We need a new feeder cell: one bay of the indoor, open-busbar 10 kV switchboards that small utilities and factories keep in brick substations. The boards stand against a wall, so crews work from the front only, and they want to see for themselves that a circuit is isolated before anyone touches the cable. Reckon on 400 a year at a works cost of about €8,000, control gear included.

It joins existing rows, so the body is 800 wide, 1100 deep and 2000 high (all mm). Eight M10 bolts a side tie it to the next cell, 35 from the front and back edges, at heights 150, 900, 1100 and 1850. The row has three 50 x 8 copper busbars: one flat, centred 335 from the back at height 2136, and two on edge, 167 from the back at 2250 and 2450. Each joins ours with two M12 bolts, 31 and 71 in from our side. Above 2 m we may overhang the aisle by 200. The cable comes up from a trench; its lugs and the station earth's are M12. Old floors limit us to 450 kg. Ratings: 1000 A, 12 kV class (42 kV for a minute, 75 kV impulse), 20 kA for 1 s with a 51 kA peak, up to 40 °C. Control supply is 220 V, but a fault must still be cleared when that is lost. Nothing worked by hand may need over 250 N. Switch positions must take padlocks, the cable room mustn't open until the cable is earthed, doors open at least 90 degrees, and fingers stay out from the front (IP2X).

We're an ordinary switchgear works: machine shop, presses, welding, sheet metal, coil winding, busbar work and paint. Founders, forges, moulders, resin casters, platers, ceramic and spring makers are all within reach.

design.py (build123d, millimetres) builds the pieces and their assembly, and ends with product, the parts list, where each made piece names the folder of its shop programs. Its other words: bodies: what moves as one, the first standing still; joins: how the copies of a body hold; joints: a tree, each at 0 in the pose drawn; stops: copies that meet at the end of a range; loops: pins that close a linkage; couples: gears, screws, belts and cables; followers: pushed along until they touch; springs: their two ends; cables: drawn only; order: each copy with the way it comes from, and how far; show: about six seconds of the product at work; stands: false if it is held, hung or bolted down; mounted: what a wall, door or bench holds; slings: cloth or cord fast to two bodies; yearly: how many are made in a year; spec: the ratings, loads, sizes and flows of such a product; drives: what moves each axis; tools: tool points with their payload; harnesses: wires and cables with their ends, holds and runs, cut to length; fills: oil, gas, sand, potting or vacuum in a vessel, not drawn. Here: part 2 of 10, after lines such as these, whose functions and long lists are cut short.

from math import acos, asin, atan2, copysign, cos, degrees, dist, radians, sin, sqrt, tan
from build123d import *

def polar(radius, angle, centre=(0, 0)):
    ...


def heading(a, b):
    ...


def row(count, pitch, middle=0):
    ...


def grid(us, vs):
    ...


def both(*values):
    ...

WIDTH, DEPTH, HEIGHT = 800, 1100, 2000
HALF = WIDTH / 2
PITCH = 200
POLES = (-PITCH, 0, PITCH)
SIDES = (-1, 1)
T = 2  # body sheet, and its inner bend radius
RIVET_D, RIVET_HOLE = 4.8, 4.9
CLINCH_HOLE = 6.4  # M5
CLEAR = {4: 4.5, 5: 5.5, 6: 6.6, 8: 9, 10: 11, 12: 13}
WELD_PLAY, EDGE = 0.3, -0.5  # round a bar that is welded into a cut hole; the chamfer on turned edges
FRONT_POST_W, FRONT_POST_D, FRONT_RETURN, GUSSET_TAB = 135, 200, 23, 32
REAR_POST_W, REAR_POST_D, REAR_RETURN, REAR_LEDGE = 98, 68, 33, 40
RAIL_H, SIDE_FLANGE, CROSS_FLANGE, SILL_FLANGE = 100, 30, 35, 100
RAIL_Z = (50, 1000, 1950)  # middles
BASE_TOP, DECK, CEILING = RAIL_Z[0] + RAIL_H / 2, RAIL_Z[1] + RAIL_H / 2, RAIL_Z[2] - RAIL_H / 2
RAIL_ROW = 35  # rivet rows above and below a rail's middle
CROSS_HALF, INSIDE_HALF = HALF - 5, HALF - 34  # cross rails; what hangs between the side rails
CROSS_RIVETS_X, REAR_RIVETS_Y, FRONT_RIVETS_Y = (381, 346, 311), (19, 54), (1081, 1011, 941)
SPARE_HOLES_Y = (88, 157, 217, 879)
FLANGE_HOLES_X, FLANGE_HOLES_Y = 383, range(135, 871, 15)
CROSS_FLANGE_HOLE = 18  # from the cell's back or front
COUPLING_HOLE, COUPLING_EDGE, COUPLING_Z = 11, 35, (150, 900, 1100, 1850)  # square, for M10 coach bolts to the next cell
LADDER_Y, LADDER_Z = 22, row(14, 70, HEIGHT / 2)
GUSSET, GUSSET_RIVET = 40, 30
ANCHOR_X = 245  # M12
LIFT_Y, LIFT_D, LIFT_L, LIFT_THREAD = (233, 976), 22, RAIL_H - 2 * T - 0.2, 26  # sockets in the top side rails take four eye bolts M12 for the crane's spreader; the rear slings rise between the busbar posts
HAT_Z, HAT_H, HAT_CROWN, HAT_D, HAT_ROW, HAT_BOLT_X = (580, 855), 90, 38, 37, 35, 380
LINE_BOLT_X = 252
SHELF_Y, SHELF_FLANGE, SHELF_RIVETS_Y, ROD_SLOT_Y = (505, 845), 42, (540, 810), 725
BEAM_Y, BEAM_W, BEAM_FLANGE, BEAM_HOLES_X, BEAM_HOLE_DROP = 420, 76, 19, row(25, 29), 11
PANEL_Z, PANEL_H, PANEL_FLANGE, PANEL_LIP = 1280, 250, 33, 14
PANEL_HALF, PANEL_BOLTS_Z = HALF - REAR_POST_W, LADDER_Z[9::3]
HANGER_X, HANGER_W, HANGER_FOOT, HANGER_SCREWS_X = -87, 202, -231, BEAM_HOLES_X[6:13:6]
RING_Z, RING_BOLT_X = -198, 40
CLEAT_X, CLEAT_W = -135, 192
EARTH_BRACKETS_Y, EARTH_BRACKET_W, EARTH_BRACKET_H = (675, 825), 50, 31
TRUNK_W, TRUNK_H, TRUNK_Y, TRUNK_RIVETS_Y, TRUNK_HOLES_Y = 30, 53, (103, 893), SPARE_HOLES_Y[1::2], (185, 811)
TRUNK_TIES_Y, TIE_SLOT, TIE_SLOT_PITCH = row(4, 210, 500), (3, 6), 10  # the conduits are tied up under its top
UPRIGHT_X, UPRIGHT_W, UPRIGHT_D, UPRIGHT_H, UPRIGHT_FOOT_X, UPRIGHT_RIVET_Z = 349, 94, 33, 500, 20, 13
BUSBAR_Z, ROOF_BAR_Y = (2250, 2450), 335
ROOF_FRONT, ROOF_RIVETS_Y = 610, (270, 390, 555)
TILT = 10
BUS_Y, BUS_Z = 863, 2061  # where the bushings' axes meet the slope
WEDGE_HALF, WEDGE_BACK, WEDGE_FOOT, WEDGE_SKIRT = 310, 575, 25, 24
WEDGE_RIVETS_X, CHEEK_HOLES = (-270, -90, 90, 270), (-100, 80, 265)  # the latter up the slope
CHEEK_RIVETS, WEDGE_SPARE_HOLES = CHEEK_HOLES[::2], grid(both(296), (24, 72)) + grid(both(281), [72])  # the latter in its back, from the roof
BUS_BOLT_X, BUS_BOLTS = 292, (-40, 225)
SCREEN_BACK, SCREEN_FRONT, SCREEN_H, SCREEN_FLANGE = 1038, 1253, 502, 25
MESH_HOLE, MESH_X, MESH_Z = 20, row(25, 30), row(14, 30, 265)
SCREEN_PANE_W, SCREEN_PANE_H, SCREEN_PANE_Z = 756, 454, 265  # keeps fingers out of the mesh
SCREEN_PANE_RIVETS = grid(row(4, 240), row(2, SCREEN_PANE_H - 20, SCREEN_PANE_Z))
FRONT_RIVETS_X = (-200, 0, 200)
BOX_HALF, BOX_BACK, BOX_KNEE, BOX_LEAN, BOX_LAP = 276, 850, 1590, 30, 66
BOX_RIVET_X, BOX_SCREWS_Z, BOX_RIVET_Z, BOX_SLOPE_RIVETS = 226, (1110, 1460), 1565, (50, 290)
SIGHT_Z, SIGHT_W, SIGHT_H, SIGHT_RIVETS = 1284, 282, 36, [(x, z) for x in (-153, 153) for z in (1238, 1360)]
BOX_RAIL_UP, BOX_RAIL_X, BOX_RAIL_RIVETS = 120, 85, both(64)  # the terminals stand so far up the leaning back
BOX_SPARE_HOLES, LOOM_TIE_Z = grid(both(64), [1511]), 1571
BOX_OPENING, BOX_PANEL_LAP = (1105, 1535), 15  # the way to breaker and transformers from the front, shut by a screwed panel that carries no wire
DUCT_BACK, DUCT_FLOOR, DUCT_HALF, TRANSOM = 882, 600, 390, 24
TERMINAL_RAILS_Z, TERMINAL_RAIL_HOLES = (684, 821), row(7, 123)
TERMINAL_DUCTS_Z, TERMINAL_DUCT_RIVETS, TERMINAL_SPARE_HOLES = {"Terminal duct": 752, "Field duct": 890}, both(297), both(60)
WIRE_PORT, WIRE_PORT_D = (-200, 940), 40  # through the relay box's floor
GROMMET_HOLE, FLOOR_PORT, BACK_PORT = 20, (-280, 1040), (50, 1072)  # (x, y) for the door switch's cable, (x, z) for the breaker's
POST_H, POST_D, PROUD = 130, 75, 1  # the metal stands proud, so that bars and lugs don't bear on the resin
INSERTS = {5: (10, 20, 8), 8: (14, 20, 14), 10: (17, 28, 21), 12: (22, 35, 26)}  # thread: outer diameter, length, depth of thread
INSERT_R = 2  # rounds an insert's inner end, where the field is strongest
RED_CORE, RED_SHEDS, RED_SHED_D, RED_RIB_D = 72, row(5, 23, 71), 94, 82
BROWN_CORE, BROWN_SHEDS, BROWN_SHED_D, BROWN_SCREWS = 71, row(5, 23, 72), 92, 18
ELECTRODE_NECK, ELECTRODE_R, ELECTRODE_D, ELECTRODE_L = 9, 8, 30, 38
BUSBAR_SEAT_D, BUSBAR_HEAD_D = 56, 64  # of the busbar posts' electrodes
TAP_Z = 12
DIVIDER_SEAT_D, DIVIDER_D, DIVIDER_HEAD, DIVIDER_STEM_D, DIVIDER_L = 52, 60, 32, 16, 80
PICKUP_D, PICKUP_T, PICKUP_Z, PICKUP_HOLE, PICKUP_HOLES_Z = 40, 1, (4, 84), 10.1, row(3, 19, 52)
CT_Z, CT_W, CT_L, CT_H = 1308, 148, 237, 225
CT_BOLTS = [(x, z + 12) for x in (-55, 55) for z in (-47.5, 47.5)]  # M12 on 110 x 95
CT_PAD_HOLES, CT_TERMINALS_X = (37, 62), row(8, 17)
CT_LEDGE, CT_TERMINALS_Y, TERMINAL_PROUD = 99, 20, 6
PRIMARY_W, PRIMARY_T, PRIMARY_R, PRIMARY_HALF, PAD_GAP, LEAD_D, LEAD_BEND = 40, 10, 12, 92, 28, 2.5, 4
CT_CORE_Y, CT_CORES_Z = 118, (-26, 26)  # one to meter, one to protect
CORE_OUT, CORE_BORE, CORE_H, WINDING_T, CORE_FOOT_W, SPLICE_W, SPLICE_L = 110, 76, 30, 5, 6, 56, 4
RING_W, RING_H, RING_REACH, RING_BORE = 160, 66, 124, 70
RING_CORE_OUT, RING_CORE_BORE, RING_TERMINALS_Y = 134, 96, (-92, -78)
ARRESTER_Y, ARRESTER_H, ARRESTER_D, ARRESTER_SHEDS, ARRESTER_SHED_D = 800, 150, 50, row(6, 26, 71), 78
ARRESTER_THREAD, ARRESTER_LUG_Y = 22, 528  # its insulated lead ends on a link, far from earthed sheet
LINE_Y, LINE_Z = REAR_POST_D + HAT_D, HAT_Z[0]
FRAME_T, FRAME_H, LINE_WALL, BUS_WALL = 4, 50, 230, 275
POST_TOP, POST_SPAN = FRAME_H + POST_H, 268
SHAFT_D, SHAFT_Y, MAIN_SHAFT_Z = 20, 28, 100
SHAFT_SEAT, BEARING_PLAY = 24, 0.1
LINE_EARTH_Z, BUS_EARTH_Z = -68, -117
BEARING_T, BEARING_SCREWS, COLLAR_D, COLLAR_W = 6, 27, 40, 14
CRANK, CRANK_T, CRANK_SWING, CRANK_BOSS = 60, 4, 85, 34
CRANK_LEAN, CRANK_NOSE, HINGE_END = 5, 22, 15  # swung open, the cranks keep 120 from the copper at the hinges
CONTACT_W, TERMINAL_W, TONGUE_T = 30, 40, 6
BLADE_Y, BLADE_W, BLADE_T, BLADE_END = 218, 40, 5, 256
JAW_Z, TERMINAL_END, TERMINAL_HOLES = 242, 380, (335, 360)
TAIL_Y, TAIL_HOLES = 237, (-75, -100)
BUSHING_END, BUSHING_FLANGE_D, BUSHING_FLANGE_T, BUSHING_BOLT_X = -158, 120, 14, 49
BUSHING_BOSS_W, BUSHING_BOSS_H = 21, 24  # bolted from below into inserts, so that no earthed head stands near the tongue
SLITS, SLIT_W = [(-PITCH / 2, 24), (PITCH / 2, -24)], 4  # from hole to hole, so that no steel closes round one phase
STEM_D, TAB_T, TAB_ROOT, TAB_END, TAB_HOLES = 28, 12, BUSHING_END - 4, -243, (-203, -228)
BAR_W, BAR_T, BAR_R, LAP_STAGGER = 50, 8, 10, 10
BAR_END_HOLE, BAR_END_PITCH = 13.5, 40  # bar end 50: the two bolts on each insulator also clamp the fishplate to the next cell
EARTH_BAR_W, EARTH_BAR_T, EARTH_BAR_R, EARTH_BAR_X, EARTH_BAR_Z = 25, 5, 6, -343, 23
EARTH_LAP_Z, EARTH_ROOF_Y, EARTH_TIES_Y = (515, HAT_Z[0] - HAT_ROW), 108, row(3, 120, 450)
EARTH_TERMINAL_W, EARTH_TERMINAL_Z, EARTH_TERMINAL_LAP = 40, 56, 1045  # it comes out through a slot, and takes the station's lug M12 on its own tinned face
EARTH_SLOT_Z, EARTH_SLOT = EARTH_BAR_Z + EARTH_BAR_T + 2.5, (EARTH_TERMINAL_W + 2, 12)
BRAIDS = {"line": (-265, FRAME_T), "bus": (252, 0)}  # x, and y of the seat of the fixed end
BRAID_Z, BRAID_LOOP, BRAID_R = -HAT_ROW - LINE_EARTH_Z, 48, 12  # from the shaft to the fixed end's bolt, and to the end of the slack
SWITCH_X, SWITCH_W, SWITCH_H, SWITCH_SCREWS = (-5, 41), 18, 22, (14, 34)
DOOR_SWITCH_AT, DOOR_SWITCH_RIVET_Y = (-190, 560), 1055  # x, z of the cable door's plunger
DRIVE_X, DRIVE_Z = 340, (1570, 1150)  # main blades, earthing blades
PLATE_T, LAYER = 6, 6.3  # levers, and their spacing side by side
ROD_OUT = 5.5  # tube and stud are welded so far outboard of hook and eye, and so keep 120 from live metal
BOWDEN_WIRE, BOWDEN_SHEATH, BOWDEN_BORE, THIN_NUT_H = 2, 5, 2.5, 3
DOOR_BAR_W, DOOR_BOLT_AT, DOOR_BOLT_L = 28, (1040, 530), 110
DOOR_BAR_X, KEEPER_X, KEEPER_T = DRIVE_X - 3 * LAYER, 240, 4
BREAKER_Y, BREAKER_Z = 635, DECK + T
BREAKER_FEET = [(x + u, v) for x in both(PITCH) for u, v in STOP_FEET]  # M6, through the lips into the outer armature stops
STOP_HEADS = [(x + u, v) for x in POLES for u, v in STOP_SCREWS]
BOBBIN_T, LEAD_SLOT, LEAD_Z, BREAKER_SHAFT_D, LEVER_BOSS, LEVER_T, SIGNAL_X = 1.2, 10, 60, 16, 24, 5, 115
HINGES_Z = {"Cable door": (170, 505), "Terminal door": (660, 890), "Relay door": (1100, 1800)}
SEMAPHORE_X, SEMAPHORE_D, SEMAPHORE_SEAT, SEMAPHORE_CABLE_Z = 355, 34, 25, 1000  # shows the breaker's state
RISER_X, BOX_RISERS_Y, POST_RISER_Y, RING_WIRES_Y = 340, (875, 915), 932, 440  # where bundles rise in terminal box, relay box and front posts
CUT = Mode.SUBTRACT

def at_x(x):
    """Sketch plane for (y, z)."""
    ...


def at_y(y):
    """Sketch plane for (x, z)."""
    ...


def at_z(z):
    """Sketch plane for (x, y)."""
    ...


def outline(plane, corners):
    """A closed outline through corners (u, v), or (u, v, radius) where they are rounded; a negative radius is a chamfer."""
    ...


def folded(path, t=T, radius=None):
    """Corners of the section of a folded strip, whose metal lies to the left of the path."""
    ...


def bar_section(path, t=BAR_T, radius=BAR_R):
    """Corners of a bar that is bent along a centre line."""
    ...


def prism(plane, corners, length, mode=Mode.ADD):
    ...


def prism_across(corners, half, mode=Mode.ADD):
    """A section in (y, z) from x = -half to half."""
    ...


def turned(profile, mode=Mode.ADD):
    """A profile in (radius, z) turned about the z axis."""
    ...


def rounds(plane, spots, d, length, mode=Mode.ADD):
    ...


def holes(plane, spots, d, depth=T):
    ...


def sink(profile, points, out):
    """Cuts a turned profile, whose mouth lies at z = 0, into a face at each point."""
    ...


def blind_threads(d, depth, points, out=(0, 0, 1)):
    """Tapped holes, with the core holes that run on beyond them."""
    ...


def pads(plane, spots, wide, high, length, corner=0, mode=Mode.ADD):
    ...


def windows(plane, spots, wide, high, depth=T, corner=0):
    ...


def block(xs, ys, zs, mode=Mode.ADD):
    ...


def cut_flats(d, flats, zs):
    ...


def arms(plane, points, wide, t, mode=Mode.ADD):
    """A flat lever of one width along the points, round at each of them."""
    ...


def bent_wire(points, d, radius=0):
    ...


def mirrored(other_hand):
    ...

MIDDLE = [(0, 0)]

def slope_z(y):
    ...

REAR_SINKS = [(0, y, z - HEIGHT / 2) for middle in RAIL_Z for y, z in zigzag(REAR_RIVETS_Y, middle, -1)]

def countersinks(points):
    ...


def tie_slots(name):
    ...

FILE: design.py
def make_rear_post():
    """Origin: the outer corner at half height. Turned over, it serves the other side."""
    wide, deep, half = REAR_POST_W, REAR_POST_D, HEIGHT / 2
    rails = [z - half for z in RAIL_Z]
    rows = [z + d for z in rails for d in both(RAIL_ROW)]
    with BuildPart() as post:
        prism(at_z(-half), folded([(REAR_LEDGE, deep), (0, deep), (0, 0), (wide, 0), (wide, REAR_RETURN)]), HEIGHT)
        for z in rails:
            span = (z - RAIL_H / 2 - T, z + RAIL_H / 2 + T)
            block((0, REAR_LEDGE), (deep - 5, deep), span, CUT)
            if z:
                block((wide - 5, wide), (0, REAR_RETURN), span, CUT)
        holes(at_x(0), grid(REAR_RIVETS_Y, rows), RIVET_HOLE)
        countersinks(REAR_SINKS)
        windows(at_x(0), grid([COUPLING_EDGE], [z - half for z in COUPLING_Z]), COUPLING_HOLE, COUPLING_HOLE)
        holes(at_y(0), [(HALF - x, z) for x, z in grid(CROSS_RIVETS_X, rows) if abs(z) > RAIL_H or x == CROSS_RIVETS_X[0]], RIVET_HOLE)
        holes(at_x(wide - T), grid([LADDER_Y], [z - half for z in LADDER_Z]), CLEAR[8])
        holes(at_x(wide - T), grid([LADDER_Y], both(half - RAIL_H - GUSSET_RIVET, half - RAIL_H - GUSSET_RIVET / 2)), RIVET_HOLE)
        holes(at_y(deep - T), grid([HALF - FLANGE_HOLES_X], both(RAIL_H / 2 + GUSSET_RIVET, half - RAIL_H - GUSSET_RIVET)), RIVET_HOLE)
        holes(at_y(deep - T), grid([HALF - HAT_BOLT_X], both(*[z + d - half for z in HAT_Z for d in both(HAT_ROW)])), CLEAR[8])
    return post.part


def make_side_rail():
    """Origin: the middle of the web's outer face, at the cell's back."""
    half, clear = RAIL_H / 2, CROSS_FLANGE + 2 * T
    with BuildPart() as rail:
        prism(at_y(6), folded([(SIDE_FLANGE, half), (0, half), (0, -half), (SIDE_FLANGE, -half)]), DEPTH - 12)
        windows(at_x(0), grid((0, DEPTH), both(half)), 2 * clear, 10, SIDE_FLANGE)  # the cross rails' flanges lie here
        holes(at_x(0), grid(REAR_RIVETS_Y + SPARE_HOLES_Y + FRONT_RIVETS_Y, both(RAIL_ROW)), RIVET_HOLE)
        holes(at_z(-half), grid([HALF - T - FLANGE_HOLES_X], [REAR_POST_D + GUSSET_RIVET, *[y for y in FLANGE_HOLES_Y if abs(y - LIFT_Y[0]) > LIFT_D / 2]]), RIVET_HOLE, RAIL_H)
        holes(at_z(-half), grid([HALF - T - FLANGE_HOLES_X], LIFT_Y), CLEAR[12], RAIL_H)
    return rail.part


def make_lifting_socket():
    """Stands between a rail's flanges, so that both take the pull."""
    with BuildPart() as socket:
        turned([(0, 0), (LIFT_D / 2, 0, -1), (LIFT_D / 2, LIFT_L, -1), (0, LIFT_L)])
        blind_threads(12, LIFT_THREAD, [(0, 0, 0)], (0, 0, -1))
        blind_threads(12, LIFT_THREAD, [(0, 0, LIFT_L)])
    return socket.part


def cross_rail(lower_flange=CROSS_FLANGE):
    """Origin: the middle of the web's outer face; the flanges point to +y."""
    half = RAIL_H / 2
    prism_across(folded([(CROSS_FLANGE, half), (0, half), (0, -half), (lower_flange, -half)]), CROSS_HALF)
    holes(at_y(0), grid(both(*CROSS_RIVETS_X), both(RAIL_ROW)), RIVET_HOLE)


def make_rear_rail():
    half, inner, line = RAIL_H / 2, UPRIGHT_X - UPRIGHT_W / 2, [CROSS_FLANGE_HOLE - T]
    with BuildPart() as rail:
        cross_rail()
        windows(at_y(0), grid(both(HALF), [half]), 2 * (HALF - inner + 0.5), 10, CROSS_FLANGE)  # the uprights pass here
        windows(at_y(0), grid(row(3, 280), both(RAIL_ROW)), 7, 7)  # for a back cover
        holes(at_z(half - T), grid(both(inner - GUSSET_RIVET), line), RIVET_HOLE)
        holes(at_z(-half), grid(both(*row(2, 2 * UPRIGHT_FOOT_X, UPRIGHT_X)), line), RIVET_HOLE)
    return rail.part


def make_rear_sill():
    with BuildPart() as sill:
        cross_rail()
        windows(at_y(0), grid(row(3, 280), [RAIL_ROW]), 7, 7)
        holes(at_z(-RAIL_H / 2), grid(both(ANCHOR_X), [20]), CLEAR[12])
    return sill.part


def make_front_rail():
    with BuildPart() as rail:
        cross_rail()
        holes(at_z(-RAIL_H / 2), grid(FRONT_RIVETS_X, [CROSS_FLANGE_HOLE - T]), RIVET_HOLE, RAIL_H)
    return rail.part


def make_front_sill():
    with BuildPart() as sill:
        cross_rail(SILL_FLANGE)
        for side in SIDES:
            block((side * (-EARTH_BAR_X - EARTH_TERMINAL_W / 2), side * HALF), (CROSS_FLANGE, SILL_FLANGE), (-RAIL_H / 2, 0), CUT)
        holes(at_y(0), grid(both(240), [0]), CLEAR[12])
        holes(at_y(0), [(-EARTH_BAR_X, EARTH_TERMINAL_Z - RAIL_Z[0])], CLEAR[12])
        windows(at_y(0), [(-EARTH_BAR_X, EARTH_SLOT_Z - RAIL_Z[0])], *EARTH_SLOT, corner=1)
        holes(at_z(-RAIL_H / 2), grid(both(ANCHOR_X), [CROSS_FLANGE]), CLEAR[12])
    return sill.part


def make_gusset():
    """Origin: the corner that it fills, on the line of its rivets."""
    leg, relief = GUSSET, 6
    with BuildPart() as gusset:
        prism(at_y(11), [(relief, 4), (leg, 4), (leg, relief), (relief, leg), (4, leg), (4, relief), (relief, relief)], T)
        prism(at_x(relief), folded([(-11, 0), (13, 0), (13, 5)]), leg - relief)
        prism(at_z(relief), folded([(5, 13), (0, 13), (0, -11)]), leg - relief)
        holes(at_y(11), [(15, 15)], 7)
        holes(at_z(0), [(GUSSET_RIVET, 0)], RIVET_HOLE)
        holes(at_x(0), [(0, GUSSET_RIVET)], RIVET_HOLE)
    return gusset.part


def make_hat_rail():
    """Origin: the middle, in the plane of the lips' backs."""
    lip, wall, crown = HAT_H / 2, HAT_CROWN / 2 - T, HAT_D - T
    with BuildPart() as rail:
        prism_across(folded([(0, lip), (0, wall), (crown, wall), (crown, -wall), (0, -wall), (0, -lip)]), CROSS_HALF)
        holes(at_y(0), grid(both(150, HAT_BOLT_X), both(HAT_ROW)), CLEAR[8])
        holes(at_y(crown), grid(both(LINE_BOLT_X), [0]), CLEAR[10])
        holes(at_y(0), [(EARTH_BAR_X, -HAT_ROW)], CLEAR[10])
    return rail.part


def deck_channel(back, front, flange):
    """A plate that lies on both side rails at z = 0, with two flanges that hang between them."""
    prism_across(folded([(front, T - flange), (front, T), (back, T), (back, T - flange)]), INSIDE_HALF)
    block(both(CROSS_HALF), (back + 5, front - 5), (0, T))


def make_breaker_shelf():
    """Origin: under the middle pole."""
    back, front = (y - BREAKER_Y for y in SHELF_Y)
    with BuildPart() as shelf:
        deck_channel(back, front, SHELF_FLANGE)
        holes(at_y(back), grid(row(23, 30), [-28]), CLEAR[6])
        holes(at_z(0), grid(both(FLANGE_HOLES_X), [y - BREAKER_Y for y in SHELF_RIVETS_Y]), RIVET_HOLE)
        holes(at_z(0), BREAKER_FEET, CLEAR[6])
        holes(at_z(0), STOP_HEADS, 16)  # round the heads under the breaker
        holes(at_z(0), grid(POLES, [ARRESTER_Y - BREAKER_Y]), CLEAR[10])
        holes(at_z(0), [(SIGNAL_X, 0)], CLEAR[6])
        windows(at_z(0), [(DRIVE_X + LAYER + ROD_OUT, ROD_SLOT_Y - BREAKER_Y)], 32, 110, corner=8)  # the earthing rod passes here
    return shelf.part


def make_floor_beam():
    with BuildPart() as beam:
        deck_channel(-BEAM_W / 2, BEAM_W / 2, BEAM_FLANGE)
        holes(at_y(-BEAM_W / 2), grid(BEAM_HOLES_X, [T - BEAM_HOLE_DROP]), RIVET_HOLE, BEAM_W)
        holes(at_z(0), grid(both(FLANGE_HOLES_X), both(FLANGE_HOLES_Y.step)), RIVET_HOLE)
        holes(at_z(0), grid(POLES, [0]), CLEAR[12])
        tie_slots("Floor beam")
    return beam.part


def make_transformer_panel():
    """Origin: the middle of the face that carries the transformers."""
    half, ears = PANEL_H / 2, LADDER_Y - REAR_POST_D
    with BuildPart() as panel:
        prism_across(folded([(-PANEL_FLANGE, PANEL_LIP - half), (-PANEL_FLANGE, -half), (0, -half), (0, half), (-PANEL_FLANGE, half), (-PANEL_FLANGE, half - PANEL_LIP)]), PANEL_HALF - 11)
        prism(at_z(5 - half), folded([(PANEL_HALF, ears - 14), (PANEL_HALF, 0), (-PANEL_HALF, 0), (-PANEL_HALF, ears - 14)]), PANEL_H - 10)
        holes(at_x(-PANEL_HALF), [(ears, z - PANEL_Z) for z in LADDER_Z if abs(z - PANEL_Z) < half], CLEAR[8], 2 * PANEL_HALF)
        windows(at_y(-PANEL_FLANGE), [(111, half), (-82, -half)], 4, 2 * PANEL_LIP, 8)  # for the ties of the secondary wires
        for x in POLES:
            holes(at_y(-T), [(x + u, CT_Z + v - PANEL_Z) for u, v in CT_BOLTS], 14 if x else 35)
    return panel.part


def make_ring_hanger():
    """Origin: between the ring transformer's bolts, on the face toward it."""
    half, screws, foot = HANGER_W / 2, BASE_TOP + T - BEAM_HOLE_DROP - RING_Z, HANGER_FOOT - RING_Z
    with BuildPart() as hanger:
        prism(at_y(-T), [(-half, screws + 9), (-half, foot + 20), (14 - half, foot), (half, foot), (half, screws + 9)], T)
        holes(at_y(-T), [(x - HANGER_X, screws) for x in HANGER_SCREWS_X], CLEAR[6])
        holes(at_y(-T), grid(both(RING_BOLT_X), [0]), CLEAR[10])
        tie_slots("Ring hanger")
    return hanger.part


def make_cable_cleat():
    """The cable is strapped to its row of holes. Origin: its middle, level with the ring transformer's bolts."""
    with BuildPart() as cleat:
        prism_across(folded([(0, 12), (0, -64), (-12, -64)]), CLEAT_W / 2)
        windows(at_y(0), [(-CLEAT_W / 2, 12)], 12, 40)
        windows(at_y(0), [(-CLEAT_W / 2, 12)], 86, 24)
        holes(at_y(0), grid(row(8, 24), [-38]), CLEAR[8])
        holes(at_y(0), [(HANGER_X - RING_BOLT_X - CLEAT_X, 0)], CLEAR[10])
        windows(at_y(0), [(CLEAT_W / 2, 0)], 28, CLEAR[10], corner=5)
    return cleat.part


def make_earth_bracket():
    """Holds the tails of the cable's screens on their way to the earth bar. Origin: between its rivets."""
    rise, top = 40, EARTH_BRACKET_H - T
    with BuildPart() as bracket:
        prism(at_y(-EARTH_BRACKET_W / 2), folded([(-10, 0), (rise, 0), (rise, top), (rise + 27, top)]), EARTH_BRACKET_W)
        holes(at_z(0), grid([0], both(FLANGE_HOLES_Y.step)), RIVET_HOLE)
        holes(at_z(top), [(rise + 14, 0)], CLEAR[6])
    return bracket.part


def make_wire_trunk():
    """Screens the transformers' wires along the far side rails. Origin as the rail's."""
    low, face = T - RAIL_H / 2, -TRUNK_W - T
    with BuildPart() as trunk:
        prism(at_y(TRUNK_Y[0]), folded([(-T - 1, low + TRUNK_H), (face, low + TRUNK_H), (face, low), (-T, low), (-T, low + 20)]), TRUNK_Y[1] - TRUNK_Y[0])
        holes(at_x(-2 * T), grid(TRUNK_RIVETS_Y, [-RAIL_ROW]), RIVET_HOLE)
        holes(at_x(face), grid(TRUNK_HOLES_Y, [-RAIL_ROW]), CLEAR[6])
        windows(at_z(low + TRUNK_H - T), grid(row(2, TIE_SLOT_PITCH, face + TRUNK_W / 2), TRUNK_TIES_Y), *TIE_SLOT)
        holes(at_z(low), [(FLANGE_HOLES_X + T - HALF, DEPTH - FRONT_POST_D - GUSSET_RIVET)], 10)  # round a gusset's rivet
        holes(at_z(low + TRUNK_H - T), [(face / 2, RING_WIRES_Y)], 16)  # the ring transformer's conduit enters here
    return trunk.part


# ---------------------------------------------------------------- Roof and screen


def make_upright():
    """It reaches down through the rear rail, whose depth takes the busbars' moment in a fault. Origin: its middle, on the cell's top rear edge."""
    half, deep, foot = UPRIGHT_W / 2, UPRIGHT_D, T - RAIL_H
    with BuildPart() as upright:
        prism(at_z(foot + 5), folded([(half, 0), (half, deep), (-half, deep), (-half, 0)]), UPRIGHT_H - foot - 5)
        block(both(half), (0, 2 * T), (foot, 0), CUT)  # its edges lie on the rail's web
        prism_across(folded([(10, foot), (deep, foot), (deep, foot + 6)]), half - 6)
        holes(at_z(foot), grid(both(UPRIGHT_FOOT_X), [CROSS_FLANGE_HOLE]), RIVET_HOLE)
        holes(at_x(-half), grid([CROSS_FLANGE_HOLE], (GUSSET_RIVET / 2, GUSSET_RIVET)) + grid(REAR_RIVETS_Y[:1], row(2, 2 * RAIL_ROW, -RAIL_H / 2)), RIVET_HOLE, UPRIGHT_W)
        holes(at_y(deep - T), grid(both(UPRIGHT_FOOT_X), [UPRIGHT_RIVET_Z]), RIVET_HOLE)
        holes(at_y(deep - T), [(0, z - HEIGHT) for z in BUSBAR_Z], CLEAR[12])
    return upright.part


def make_roof():
    """Origin: the middle of the cell's top rear edge."""
    with BuildPart() as roof:
        prism_across(folded([(UPRIGHT_D, 22), (UPRIGHT_D, 0), (ROOF_FRONT - 5, 0)]), HALF - T)
        prism_across(folded([(ROOF_FRONT, -30), (ROOF_FRONT, T), (ROOF_FRONT - 10, T)]), INSIDE_HALF)
        holes(at_z(0), grid(both(FLANGE_HOLES_X), ROOF_RIVETS_Y) + grid(WEDGE_RIVETS_X, [WEDGE_BACK - 13]), RIVET_HOLE)
        holes(at_z(0), grid(both(UPRIGHT_X), [ROOF_BAR_Y]) + grid(both(FLANGE_HOLES_X), LIFT_Y[:1]), CLEAR[12])
        holes(at_z(0), [(EARTH_BAR_X, EARTH_ROOF_Y)], CLEAR[10])
        holes(at_y(UPRIGHT_D), grid(both(*row(2, 2 * UPRIGHT_FOOT_X, UPRIGHT_X)), [UPRIGHT_RIVET_Z]), RIVET_HOLE)
    return roof.part


def from_slope(y, z):
    """(y, z) of the cell as the wedge has it: above the slope, and up it."""
    return polar(dist((BUS_Y, BUS_Z), (y, z)), heading((BUS_Y, BUS_Z), (y, z)) - 90 + TILT)


def make_wedge():
    """Origin: on the slope at the middle bushing; z runs up the slope."""
    path = [(SCREEN_BACK, HEIGHT + 3), (SCREEN_BACK, slope_z(SCREEN_BACK)), (WEDGE_BACK, slope_z(WEDGE_BACK)), (WEDGE_BACK, HEIGHT + 2 * T), (WEDGE_BACK - WEDGE_FOOT, HEIGHT + 2 * T)]
    path = [from_slope(*point) for point in path]
    low, high = path[1][1] + 7, path[2][1] - 10
    with BuildPart() as wedge:
        prism_across(folded(path), WEDGE_HALF - 5)
        prism(at_z(low), folded([(WEDGE_HALF, -WEDGE_SKIRT), (WEDGE_HALF, 0), (-WEDGE_HALF, 0), (-WEDGE_HALF, -WEDGE_SKIRT)]), high - low)
        holes(at_y(-T), grid(POLES, [0]), POST_D + 15)
        windows(at_y(-T), SLITS, PITCH, SLIT_W)
        holes(at_y(-T), grid(both(BUS_BOLT_X), BUS_BOLTS), CLEAR[8])
        holes(at_y(-T), grid(both(BRAIDS["bus"][0]), [BUS_EARTH_Z + BRAID_Z]), CLEAR[10])
        holes(at_x(-WEDGE_HALF), grid([-14], CHEEK_HOLES), RIVET_HOLE, 2 * WEDGE_HALF)
        for point, lean in (((WEDGE_BACK - 13, HEIGHT + T), TILT - 90), ((SCREEN_BACK, HEIGHT + 14), TILT)):
            with Locations(*[Pos(x, *from_slope(*point)) * Rot(X=lean) for x in WEDGE_RIVETS_X]):
                Cylinder(RIVET_HOLE / 2, 3 * T, mode=CUT)
        with Locations(*[Pos(x, *from_slope(WEDGE_BACK, HEIGHT + z)) * Rot(X=TILT) for x, z in WEDGE_SPARE_HOLES]):
            Cylinder(RIVET_HOLE / 2, 3 * T, mode=CUT)
    return wedge.part


def make_wedge_cheek():
    """Origin as the wedge's."""
    back, front = WEDGE_BACK + 1, SCREEN_BACK - 8
    with BuildPart() as cheek:
        prism(at_x(-T / 2), [from_slope(*p) for p in ((back, HEIGHT + T), (front, HEIGHT + T), (front, slope_z(front) - 5), (back, slope_z(back) - 5))], T)
        holes(at_x(-T / 2), grid([-14], CHEEK_HOLES), RIVET_HOLE)
    return cheek.part


def make_screen_floor():
    """Origin: the middle of its rear edge."""
    deep = SCREEN_FRONT - T - SCREEN_BACK
    with BuildPart() as floor:
        prism_across(folded([(0, SCREEN_FLANGE), (0, 0), (deep, 0), (deep, SCREEN_FLANGE)]), HALF - 2 * T)
        holes(at_z(0), grid(FRONT_RIVETS_X, [DEPTH - CROSS_FLANGE_HOLE - SCREEN_BACK]), RIVET_HOLE)
        holes(at_y(0), grid(WEDGE_RIVETS_X, [14]), RIVET_HOLE)
        holes(at_y(deep - T), grid(FRONT_RIVETS_X, [14]), RIVET_HOLE)
    return floor.part


def make_screen():
    """Origin: the middle of its lower front edge."""
    deep = SCREEN_FRONT - SCREEN_BACK
    with BuildPart() as screen:
        prism(at_z(0), folded([(HALF, -deep), (HALF, 0), (-HALF, 0), (-HALF, -deep)]), SCREEN_H - 3)
        prism_across(folded([(0, SCREEN_H - 10), (0, SCREEN_H + T), (-20, SCREEN_H + T)]), HALF - 5)
        holes(at_y(-T), grid(FRONT_RIVETS_X, [14]) + SCREEN_PANE_RIVETS, RIVET_HOLE)
        windows(at_x(-HALF), [(31 - deep, 383)], COUPLING_HOLE, COUPLING_HOLE, WIDTH)
        windows(at_y(-2 * T), grid(MESH_X, MESH_Z), MESH_HOLE, MESH_HOLE, 3 * T)
    return screen.part


def make_screen_pane():
    """Origin: level with the screen's lower edge."""
    with BuildPart() as pane:
        pads(at_y(0), [(0, SCREEN_PANE_Z)], SCREEN_PANE_W, SCREEN_PANE_H, T, 3)
        holes(at_y(0), SCREEN_PANE_RIVETS, RIVET_HOLE)
    return pane.part


# ---------------------------------------------------------------- Relay box and terminal box

BOX_H, KNEE_H = CEILING - DECK, BOX_KNEE - DECK
BOX_TOP_Y = (BOX_H - KNEE_H) * tan(radians(BOX_LEAN))
BOX_SLOPE = Pos(0, 0, KNEE_H) * Rot(X=-BOX_LEAN)  # z runs up the leaning part of the back

def slope_rivet_holes(xs, ups=BOX_SLOPE_RIVETS):
    with Locations(*[BOX_SLOPE * Pos(x, 0, up) * Rot(X=90) for x, up in grid(xs, ups)]):
        Cylinder(RIVET_HOLE / 2, 3 * T, mode=CUT)


def make_relay_box():
    """Floor, back and top. Origin: the middle of its lower rear edge."""
    deep = DEPTH - 8 - BOX_BACK
    with BuildPart() as box:
        prism_across(folded([(deep, BOX_H), (BOX_TOP_Y, BOX_H), (0, KNEE_H), (0, 0), (deep, 0)]), BOX_HALF - T)
        windows(at_z(0), grid(both(BOX_HALF), [deep]), 56, 32, BOX_H)  # round the posts' lips
        holes(at_z(0), grid(FRONT_RIVETS_X[::2], [DEPTH - CROSS_FLANGE_HOLE - BOX_BACK]), RIVET_HOLE, BOX_H)
        holes(at_z(0), grid(FRONT_RIVETS_X[::2], [DUCT_BACK + 15 - BOX_BACK]), RIVET_HOLE)
        holes(at_z(0), [(WIRE_PORT[0], WIRE_PORT[1] - BOX_BACK)], WIRE_PORT_D)
        holes(at_y(0), grid(both(BOX_RIVET_X), [BOX_RIVET_Z - DECK]), RIVET_HOLE)
        holes(at_y(0), grid(both(BOX_RIVET_X), [z - DECK for z in BOX_SCREWS_Z]), CLEAR[5])
        windows(at_y(0), [(0, sum(BOX_OPENING) / 2 - DECK)], 2 * (BOX_HALF - BOX_LAP), BOX_OPENING[1] - BOX_OPENING[0], corner=2)
        holes(at_y(0), [(BACK_PORT[0], BACK_PORT[1] - DECK)], GROMMET_HOLE)
        slope_rivet_holes(both(BOX_RIVET_X))
        slope_rivet_holes([BOX_RAIL_X + u for u in BOX_RAIL_RIVETS], [BOX_RAIL_UP])
        tie_slots("Relay box")
    return box.part


def make_box_panel():
    """Origin: in the plane of its back, level with the box's underside."""
    low, high = BOX_OPENING
    with BuildPart() as panel:
        pads(at_y(0), [(0, (low + high) / 2 - DECK)], 2 * (BOX_RIVET_X + BOX_PANEL_LAP), high - low + 2 * BOX_PANEL_LAP, T, 3)
        holes(at_y(0), [(x, z - DECK) for x, z in SIGHT_RIVETS + BOX_SPARE_HOLES], RIVET_HOLE)
        holes(at_y(0), grid(both(BOX_RIVET_X), [z - DECK for z in BOX_SCREWS_Z]), CLEAR[5])
        windows(at_y(0), [(0, SIGHT_Z - DECK)], SIGHT_W, SIGHT_H)
    return panel.part


def make_near_box_side():
    """Its two laps lie on the box's back. Origin: the box's lower rear corner."""
    deep, run = DEPTH - 2 * T - BOX_BACK, dist((0, KNEE_H), (BOX_TOP_Y, BOX_H))
    lap = folded([(-T, 6), (-T, -T), (BOX_LAP, -T)])
    with BuildPart() as side:
        prism(at_x(-T), [(3, 0), (deep, 0), (deep, BOX_H), (BOX_TOP_Y + 3.5, BOX_H), (3, KNEE_H - 1)], T)
        prism(at_z(5), lap, KNEE_H - 7)
        leaning = Plane(BOX_SLOPE).offset(2)
        extrude(outline(leaning, lap), run - 8, dir=leaning.z_dir)
        holes(at_y(-T), [(BOX_HALF - BOX_RIVET_X, BOX_RIVET_Z - DECK)], RIVET_HOLE)
        holes(at_y(-T), grid([BOX_HALF - BOX_RIVET_X], [z - DECK for z in BOX_SCREWS_Z]), CLINCH_HOLE)
        slope_rivet_holes([BOX_HALF - BOX_RIVET_X])
        windows(at_x(-T), [(deep, z - DECK) for z in HINGES_Z["Relay door"]], 16, 46)  # round the hinges' rivets
    return side.part


def make_far_box_side():
    with BuildPart() as side:
        add(mirrored(make_near_box_side()))
        tie_slots("Far box side")
    return side.part


def make_sight_pane():
    with BuildPart() as pane:
        pads(at_y(0), [(0, 15)], 330, 146, T, 4)
        holes(at_y(0), [(x, z - SIGHT_Z) for x, z in SIGHT_RIVETS], RIVET_HOLE)
    return pane.part


def make_terminal_box():
    """Back and floor of the control wiring's way from cell to cell. Origin: the middle of its lower rear edge."""
    high, deep = DECK - DUCT_FLOOR, DEPTH - 2 * T - DUCT_BACK
    with BuildPart() as box:
        prism_across(folded([(26, high), (0, high), (0, 0), (deep, 0), (deep, -TRANSOM)]), INSIDE_HALF)
        block(both(DUCT_HALF), (0, T), (5, 305))
        windows(at_z(-TRANSOM), grid(both(HALF - FRONT_POST_W - 6), [deep]), 24, 42, 2 * TRANSOM)  # round the posts' lips
        rivets = grid(TERMINAL_RAIL_HOLES, TERMINAL_RAILS_Z) + grid(TERMINAL_DUCT_RIVETS + TERMINAL_SPARE_HOLES, TERMINAL_DUCTS_Z.values())
        holes(at_y(0), [(x, z - DUCT_FLOOR) for x, z in rivets], RIVET_HOLE)
        holes(at_y(deep), grid(both(DRIVE_X), [-TRANSOM / 2]), RIVET_HOLE)
        holes(at_z(high - T), grid(FRONT_RIVETS_X[::2], [15]), RIVET_HOLE)
        holes(at_z(0), [(DOOR_SWITCH_AT[0] - u, DOOR_SWITCH_RIVET_Y - DUCT_BACK) for u in SWITCH_SCREWS], RIVET_HOLE)
        holes(at_z(0), [(FLOOR_PORT[0], FLOOR_PORT[1] - DUCT_BACK)], GROMMET_HOLE)
        holes(at_y(0), [(SIGNAL_X, SEMAPHORE_CABLE_Z - DUCT_FLOOR)], BOWDEN_SHEATH + 1.5)
        windows(at_z(0), [(DOOR_BAR_X, DOOR_BOLT_AT[0] - DUCT_BACK)], PLATE_T + 0.6, DOOR_BAR_W + 0.6)
        tie_slots("Terminal box")
    return box.part


# ---------------------------------------------------------------- Insulators and current transformers


def insert_profile(d):
    """A cast-in insert: its mouth at z = 0, waisted so that the resin holds it."""
    r, length = INSERTS[d][0] / 2, INSERTS[d][1]
    return [(0, 0), (r, 0), (r, -10), (r - 1.5, -10), (r - 1.5, -16), (r, -16), (r, -length, INSERT_R), (0, -length)]


def insert(d):
    with BuildPart() as piece:
        turned(insert_profile(d))
        blind_threads(d, INSERTS[d][2], [(0, 0, 0)])
    return piece.part


def make_insert_m8():
    return insert(8)


def make_insert_m10():
    return insert(10)


def make_insert_m12():
    return insert(12)


def insert_rooms(d, points, out):
    sink(insert_profile(d), points, out)


def electrode_head(seat_d, d, length):
    """Corners of a live insert, from its seat at z = 0 over the neck and round the head."""
    return [(0, 0), (seat_d / 2, 0), (seat_d / 2, -ELECTRODE_NECK, 0.5), (d / 2, -ELECTRODE_NECK, 3), (d / 2, -length, ELECTRODE_R)]


POST_ELECTRODE = [*electrode_head(INSERTS[10][0], ELECTRODE_D, ELECTRODE_L), (0, -ELECTRODE_L)]
BUSBAR_ELECTRODE, BUSBAR_SCREWS = [*electrode_head(BUSBAR_SEAT_D, BUSBAR_HEAD_D, ELECTRODE_L), (0, -ELECTRODE_L)], [(x, 0, 0) for x in row(2, BAR_END_PITCH)]
DIVIDER_ELECTRODE = [*electrode_head(DIVIDER_SEAT_D, DIVIDER_D, DIVIDER_HEAD), (DIVIDER_STEM_D / 2, -DIVIDER_HEAD, 3), (DIVIDER_STEM_D / 2, -DIVIDER_L, 6), (0, -DIVIDER_L)]
DIVIDER_SCREWS, TAP_MOUTH = [(0, y, 0) for y in both(BROWN_SCREWS)], (-BROWN_CORE / 2 - PROUD, 0, TAP_Z)


def make_post_electrode():
    with BuildPart() as electrode:
        turned(POST_ELECTRODE)
        blind_threads(10, INSERTS[10][2], [(0, 0, 0)])
    return electrode.part


def make_busbar_electrode():
    with BuildPart() as electrode:
        turned(BUSBAR_ELECTRODE)
        blind_threads(12, INSERTS[12][2], BUSBAR_SCREWS)
    return electrode.part


def make_divider_electrode():
    with BuildPart() as electrode:
        turned(DIVIDER_ELECTRODE)
        blind_threads(10, INSERTS[10][2], DIVIDER_SCREWS)
    return electrode.part


def make_divider_screen():
    """The resin flows through its holes; the tap is soldered into the lowest. Origin: the post's foot."""
    r, (low, high) = PICKUP_D / 2, PICKUP_Z
    with BuildPart() as screen:
        turned([(r - PICKUP_T, low), (r, low), (r, high), (r - PICKUP_T, high)])
        for plane in (at_x(-r), at_y(-r)):
            holes(plane, grid([0], PICKUP_HOLES_Z), PICKUP_HOLE, PICKUP_D)
        holes(at_x(-r), [(0, TAP_Z)], PICKUP_HOLE, r)
    return screen.part


def shed(z, core, d, root, tip):
    """Corners of one rib of a turned profile."""
    return [(core / 2, z - root / 2), (d / 2, z - tip / 2, 0.45 * tip), (d / 2, z + tip / 2, 0.45 * tip), (core / 2, z + root / 2)]


def post_insulator(core, ribs, electrode):
    turned([(0, 0), (core / 2, 0, 2), *ribs, (core / 2, POST_H - PROUD, 2), (0, POST_H - PROUD)])
    insert_rooms(12, [(0, 0, 0)], (0, 0, -1))
    sink(electrode, [(0, 0, POST_H)], (0, 0, 1))


def make_plain_post():
    with BuildPart() as post:
        post_insulator(POST_D, [], POST_ELECTRODE)
    return post.part


def make_busbar_post():
    ribs = sorted([(z, RED_SHED_D) for z in RED_SHEDS] + [((a + b) / 2, RED_RIB_D) for a, b in zip(RED_SHEDS, RED_SHEDS[1:])])
    with BuildPart() as post:
        post_insulator(RED_CORE, [corner for z, d in ribs for corner in shed(z, RED_CORE, d, 9, 5)], BUSBAR_ELECTRODE)
    return post.part


def make_cable_post():
    with BuildPart() as post:
        post_insulator(BROWN_CORE, [corner for z in BROWN_SHEDS for corner in shed(z, BROWN_CORE, BROWN_SHED_D, 17, 7)], DIVIDER_ELECTRODE)
        add(make_divider_screen(), mode=CUT)
        insert_rooms(5, [TAP_MOUTH], (-1, 0, 0))
        holes(at_x(-PICKUP_D / 2 - 0.1), [(0, TAP_Z)], PICKUP_HOLE + 0.2, 2 * PICKUP_T)  # the solder round the tap
    return post.part


def make_arrester():
    """Earthed by the bolt that it hangs on. Origin: its live end, where the lead is moulded in."""
    ribs = [corner[:2] for z in ARRESTER_SHEDS for corner in shed(z, ARRESTER_D, ARRESTER_SHED_D, 9, 2)]
    with BuildPart() as arrester:
        turned([(0, 0), (ARRESTER_D / 2, 0), *ribs, (ARRESTER_D / 2, ARRESTER_H), (0, ARRESTER_H)])
        holes(at_z(ARRESTER_H - ARRESTER_THREAD), MIDDLE, 10, ARRESTER_THREAD)
    return arrester.part


PRIMARY_ARM = [(CT_H - PRIMARY_T / 2, PAD_GAP / 2), (CT_H - PRIMARY_T / 2, PRIMARY_HALF), (CT_CORE_Y, PRIMARY_HALF)]
PRIMARY_PATH = PRIMARY_ARM + [(y, -z) for y, z in reversed(PRIMARY_ARM)]


def primary_section():
    """One turn of bar through the cores; its ends are the pads."""
    return bar_section(PRIMARY_PATH, PRIMARY_T, PRIMARY_R)


def make_transformer_primary():
    with BuildPart() as primary:
        prism_across(primary_section(), PRIMARY_W / 2)
        holes(at_y(CT_H - PRIMARY_T), grid([0], both(*CT_PAD_HOLES)), 10, PRIMARY_T)
    return primary.part


def ring_section(outer, bore, high, corner):
    return [(bore / 2, -high / 2, corner), (outer / 2, -high / 2, corner), (outer / 2, high / 2, corner), (bore / 2, high / 2, corner)]


def core(outer, bore):
    with BuildPart() as piece:
        turned([corner[:2] for corner in ring_section(outer, bore, CORE_H, 0)])
    return piece.part


def wound_core(outer, bore):
    """The turns fan apart toward -y, where the foot holds the core and the leads are spliced on."""
    with BuildPart() as piece:
        turned(ring_section(outer + 2 * WINDING_T, bore - 2 * WINDING_T, CORE_H + 2 * WINDING_T, WINDING_T))
        pads(at_y(-outer / 2 - WINDING_T), MIDDLE, SPLICE_W, CORE_FOOT_W, 2 * WINDING_T)
        windows(at_y(-outer), MIDDLE, CORE_FOOT_W + 2, CORE_FOOT_W + 2, outer / 2 + 3)
        add(core(outer, bore))
    return piece.part


def core_foot(outer, reach):
    """Holds a core in the mould, and earths it on the base. Origin: the core's middle."""
    with BuildPart() as foot:
        pads(at_y(-reach), MIDDLE, CORE_FOOT_W, CORE_FOOT_W, reach)
        holes(at_z(-CORE_H / 2), MIDDLE, outer, CORE_H)
    return foot.part


def make_transformer_foot():
    return core_foot(CORE_OUT, CT_CORE_Y)


def make_ring_foot():
    return core_foot(RING_CORE_OUT, RING_REACH)


def winding(outer, bore, leads):
    with BuildPart() as piece:
        add(wound_core(outer, bore))
        add(core(outer, bore), mode=CUT)
        holes(at_y(-outer / 2 - WINDING_T), [(place.position.X, 0) for _, place in leads], LEAD_D, SPLICE_L)
    return piece.part


def make_transformer_core():
    return core(CORE_OUT, CORE_BORE)


def make_transformer_winding():
    return winding(CORE_OUT, CORE_BORE, CT_LEAD_PLACES)


def make_secondary_terminal():
    return insert(5)


TERMINAL_ROOT = TERMINAL_PROUD - INSERTS[5][1]
CT_LEADS = {"Relay lead": (CT_TERMINALS_X[5], CT_CORES_Z[0]), "Meter lead": (CT_TERMINALS_X[4], CT_CORES_Z[1])}  # x, z where they leave their windings
RING_LEADS = {"Ring start lead": (12, RING_TERMINALS_Y[0]), "Ring end lead": (24, RING_TERMINALS_Y[1])}  # x where they leave, y of their terminals
LEAD_LEGS = {**{name: (CT_CORE_Y - CORE_OUT / 2 - WINDING_T + SPLICE_L - CT_TERMINALS_Y, CT_LEDGE + TERMINAL_ROOT - z) for name, (_, z) in CT_LEADS.items()},
             **{name: (SPLICE_L - y - RING_CORE_OUT / 2 - WINDING_T, RING_W / 2 + TERMINAL_ROOT - x) for name, (x, y) in RING_LEADS.items()}}
CT_LEAD_PLACES = [(name, Pos(u, CT_TERMINALS_Y, z)) for name, (x, z) in CT_LEADS.items() for u in both(x)]
RING_LEAD_PLACES = [(name, Pos(x, y, 0) * Rot(Y=90)) for name, (x, y) in RING_LEADS.items()]


def make_lead(name):
    """Cast in: it runs along -y from a winding, then along z to a terminal. Origin: its corner."""
    first, second = LEAD_LEGS[name]
    with BuildPart() as lead:
        bent_wire([(0, first, 0), (0, 0, 0), (0, 0, second)], LEAD_D, LEAD_BEND)
    return lead.part


def make_transformer_body():
    """Origin: on its base, under the middle of the primary."""
    half, face = CT_L / 2, CT_H - 1
    with BuildPart() as body:
        prism_across([(0, -157), (face - 14, -157, 3), (face - 14, -half), (face, -half, 3), (face, half, 3), (31, half, 3), (31, CT_LEDGE), (0, CT_LEDGE)], CT_W / 2)
        prism_across(primary_section(), PRIMARY_W / 2, CUT)
        holes(at_y(CT_H - 16), grid([0], both(*CT_PAD_HOLES)), CLEAR[10], 6)  # room for the bolts' tips
        for cast_in in (wound_core(CORE_OUT, CORE_BORE), make_transformer_foot()):
            add([Pos(0, CT_CORE_Y, z) * cast_in for z in CT_CORES_Z], mode=CUT)
        insert_rooms(12, [(x, 0, z) for x, z in CT_BOLTS], (0, -1, 0))
        insert_rooms(5, [(x, CT_TERMINALS_Y, CT_LEDGE + TERMINAL_PROUD) for x in CT_TERMINALS_X], (0, 0, 1))
        add([place * make_lead(name) for name, place in CT_LEAD_PLACES], mode=CUT)
    return body.part


def make_ring_core():
    return core(RING_CORE_OUT, RING_CORE_BORE)


def make_ring_winding():
    return winding(RING_CORE_OUT, RING_CORE_BORE, RING_LEAD_PLACES)


def make_ring_body():
    """The earth-fault transformer, which the cable passes through. Origin: the middle of its window."""
    with BuildPart() as body:
        rounds(at_z(-RING_H / 2), MIDDLE, RING_W, RING_H)
        block(both(RING_W / 2), (-RING_REACH, 0), both(RING_H / 2))
        holes(at_z(-RING_H / 2), MIDDLE, RING_BORE, RING_H)
        add(wound_core(RING_CORE_OUT, RING_CORE_BORE), mode=CUT)
        add(make_ring_foot(), mode=CUT)
        insert_rooms(10, [(x, -RING_REACH, 0) for x in both(RING_BOLT_X)], (0, -1, 0))
        insert_rooms(5, [(RING_W / 2 + TERMINAL_PROUD, y, 0) for y in RING_TERMINALS_Y], (1, 0, 0))
        add([place * make_lead(name) for name, place in RING_LEAD_PLACES], mode=CUT)
    return body.part


# ---------------------------------------------------------------- Disconnectors


def bearing_screws(earth_z):
    return [(SHAFT_Y, z + d) for z in (MAIN_SHAFT_Z, earth_z) for d in both(BEARING_SCREWS)]


def shaft_seats(x, depth, earth_z):
    """Open slots for the two shafts, and threads for their bearing plates."""
    windows(at_x(x), grid([SHAFT_Y + 20], (MAIN_SHAFT_Z, earth_z)), 64, SHAFT_SEAT, depth, 11)
    holes(at_x(x), bearing_screws(earth_z), 6, depth)


def make_far_frame_side():
    """Origin: the heel of the angle, level with the hinge insulators."""
    with BuildPart() as side:
        prism(at_z(-103), folded([(0, FRAME_H), (0, 0), (FRAME_H, 0)], FRAME_T), 404)
        shaft_seats(0, FRAME_T, LINE_EARTH_Z)
        holes(at_y(0), [(LINE_BOLT_X - LINE_WALL + FRAME_T, z - LINE_Z) for z in HAT_Z], CLEAR[10], FRAME_T)
    return side.part


def make_near_frame_side():
    with BuildPart() as side:
        add(mirrored(make_far_frame_side()))
        holes(at_y(0), [(BRAIDS["line"][0] + LINE_WALL - FRAME_T, LINE_EARTH_Z + BRAID_Z)], CLEAR[10], FRAME_T)
    return side.part


def make_frame_cross():
    with BuildPart() as cross:
        prism_across(folded([(FRAME_H, -25), (FRAME_H, 25), (5, 25)], FRAME_T), LINE_WALL - FRAME_T)
        holes(at_y(FRAME_H - FRAME_T), grid(POLES, [0]), CLEAR[12], FRAME_T)
    return cross.part


def make_bus_frame():
    foot, start, end, top = BUS_WALL + 30, BUS_EARTH_Z - 35, POST_SPAN + 42, FRAME_H - FRAME_T
    with BuildPart() as frame:
        prism(at_z(start), folded([(foot, FRAME_T), (BUS_WALL, FRAME_T), (BUS_WALL, FRAME_H), (-BUS_WALL, FRAME_H), (-BUS_WALL, FRAME_T), (-foot, FRAME_T)], FRAME_T), end - 10 - start)
        prism_across(folded([(FRAME_H, end - 15), (FRAME_H, end), (0, end), (0, end - 24)], FRAME_T), BUS_WALL - 10)
        block(both(BUS_WALL), (FRAME_H - 9, FRAME_H), (start, MAIN_SHAFT_Z + CRANK + 30), CUT)  # open for earthing blades and cranks
        shaft_seats(-BUS_WALL, 2 * BUS_WALL, BUS_EARTH_Z)
        holes(at_y(top), grid(POLES, [POST_SPAN]), CLEAR[12], FRAME_T)
        holes(at_y(0), grid(both(BUS_BOLT_X), BUS_BOLTS), CLEAR[8], FRAME_T)
    return frame.part


def make_bushing_bridge():
    """Welded onto both walls of the bus frame."""
    half, top = BUSHING_FLANGE_D / 2, FRAME_H - FRAME_T
    with BuildPart() as bridge:
        prism_across(folded([(FRAME_H - 22, -half), (FRAME_H, -half), (FRAME_H, half), (FRAME_H - 22, half)], FRAME_T), BUS_WALL)
        for side in SIDES:
            block((side * (BUS_WALL - FRAME_T - WELD_PLAY), side * BUS_WALL), (0, FRAME_H - 9), both(half), CUT)
        holes(at_y(top), grid(POLES, [0]), POST_D + 2, FRAME_T)
        windows(at_y(top), SLITS, PITCH, SLIT_W, FRAME_T)
        holes(at_y(top), [(x + u, 0) for x in POLES for u in both(BUSHING_BOLT_X)], CLEAR[8], FRAME_T)
    return bridge.part


def stem_profile():
    """A bushing's conductor, waisted so that the resin holds it."""
    r = STEM_D / 2
    return [(0, TAB_END), (r, TAB_END), (r, 130), (r - 1.5, 130), (r - 1.5, 145), (r, 145), (r, POST_TOP), (0, POST_TOP)]


def stem_blank():
    with BuildPart() as blank:
        turned(stem_profile())
        blind_threads(10, INSERTS[10][2], [(0, 0, POST_TOP)])
    return blank.part


def make_bushing_stem():
    with BuildPart() as stem:
        add(stem_blank())
        cut_flats(STEM_D, TAB_T, (TAB_END, TAB_ROOT))
        holes(at_y(-TAB_T / 2), grid([0], TAB_HOLES), CLEAR[10], TAB_T)
    return stem.part


BUSHING_INSERTS = [(x, 0, FRAME_H) for x in both(BUSHING_BOLT_X)]


def make_bushing():
    r, rim, top, end = POST_D / 2, BUSHING_FLANGE_D / 2, FRAME_H + BUSHING_FLANGE_T, POST_TOP - PROUD
    with BuildPart() as bushing:
        turned([(0, BUSHING_END), (r, BUSHING_END, 2), (r, FRAME_H), (rim, FRAME_H), (rim, top), (r, top, 2), (r, end, 2), (0, end)])
        arms(at_z(FRAME_H), [at[:2] for at in BUSHING_INSERTS], BUSHING_BOSS_W, BUSHING_BOSS_H)
        turned(stem_profile(), CUT)
        insert_rooms(8, BUSHING_INSERTS, (0, 0, -1))
    return bushing.part


def make_fixed_contact():
    """Origin: on top of its insulator."""
    jaw, tip, half = JAW_Z - POST_SPAN, BLADE_Y + 18 - POST_TOP, CONTACT_W / 2
    with BuildPart() as contact:
        prism_across(bar_section([(tip, jaw), (BAR_T / 2, jaw), (BAR_T / 2, TERMINAL_END - POST_SPAN)]), TERMINAL_W / 2)
        for side in SIDES:  # the blades grip its edges, over a lead-in
            prism(at_z(jaw - BAR_T), [(side * half, 0), (side * half, tip - 8), (side * (half - 2), tip), (side * TERMINAL_W, tip), (side * TERMINAL_W, 0)], 23, CUT)
        holes(at_y(0), [(0, z - POST_SPAN) for z in (POST_SPAN, *TERMINAL_HOLES)], CLEAR[10], BAR_T)
    return contact.part


LINE_TERMINAL_PATH = [(TONGUE_T + BAR_T / 2, HINGE_END), (TONGUE_T + BAR_T / 2, -31), (TAIL_Y - POST_TOP, -31), (TAIL_Y - POST_TOP, TAIL_HOLES[1] - 14)]


def make_line_terminal():
    """Origin: on top of its insulator."""
    with BuildPart() as terminal:
        prism_across(bar_section(LINE_TERMINAL_PATH), TERMINAL_W / 2)
        holes(at_y(0), grid([0], (0, *TAIL_HOLES)), CLEAR[10], TAIL_Y)
    return terminal.part
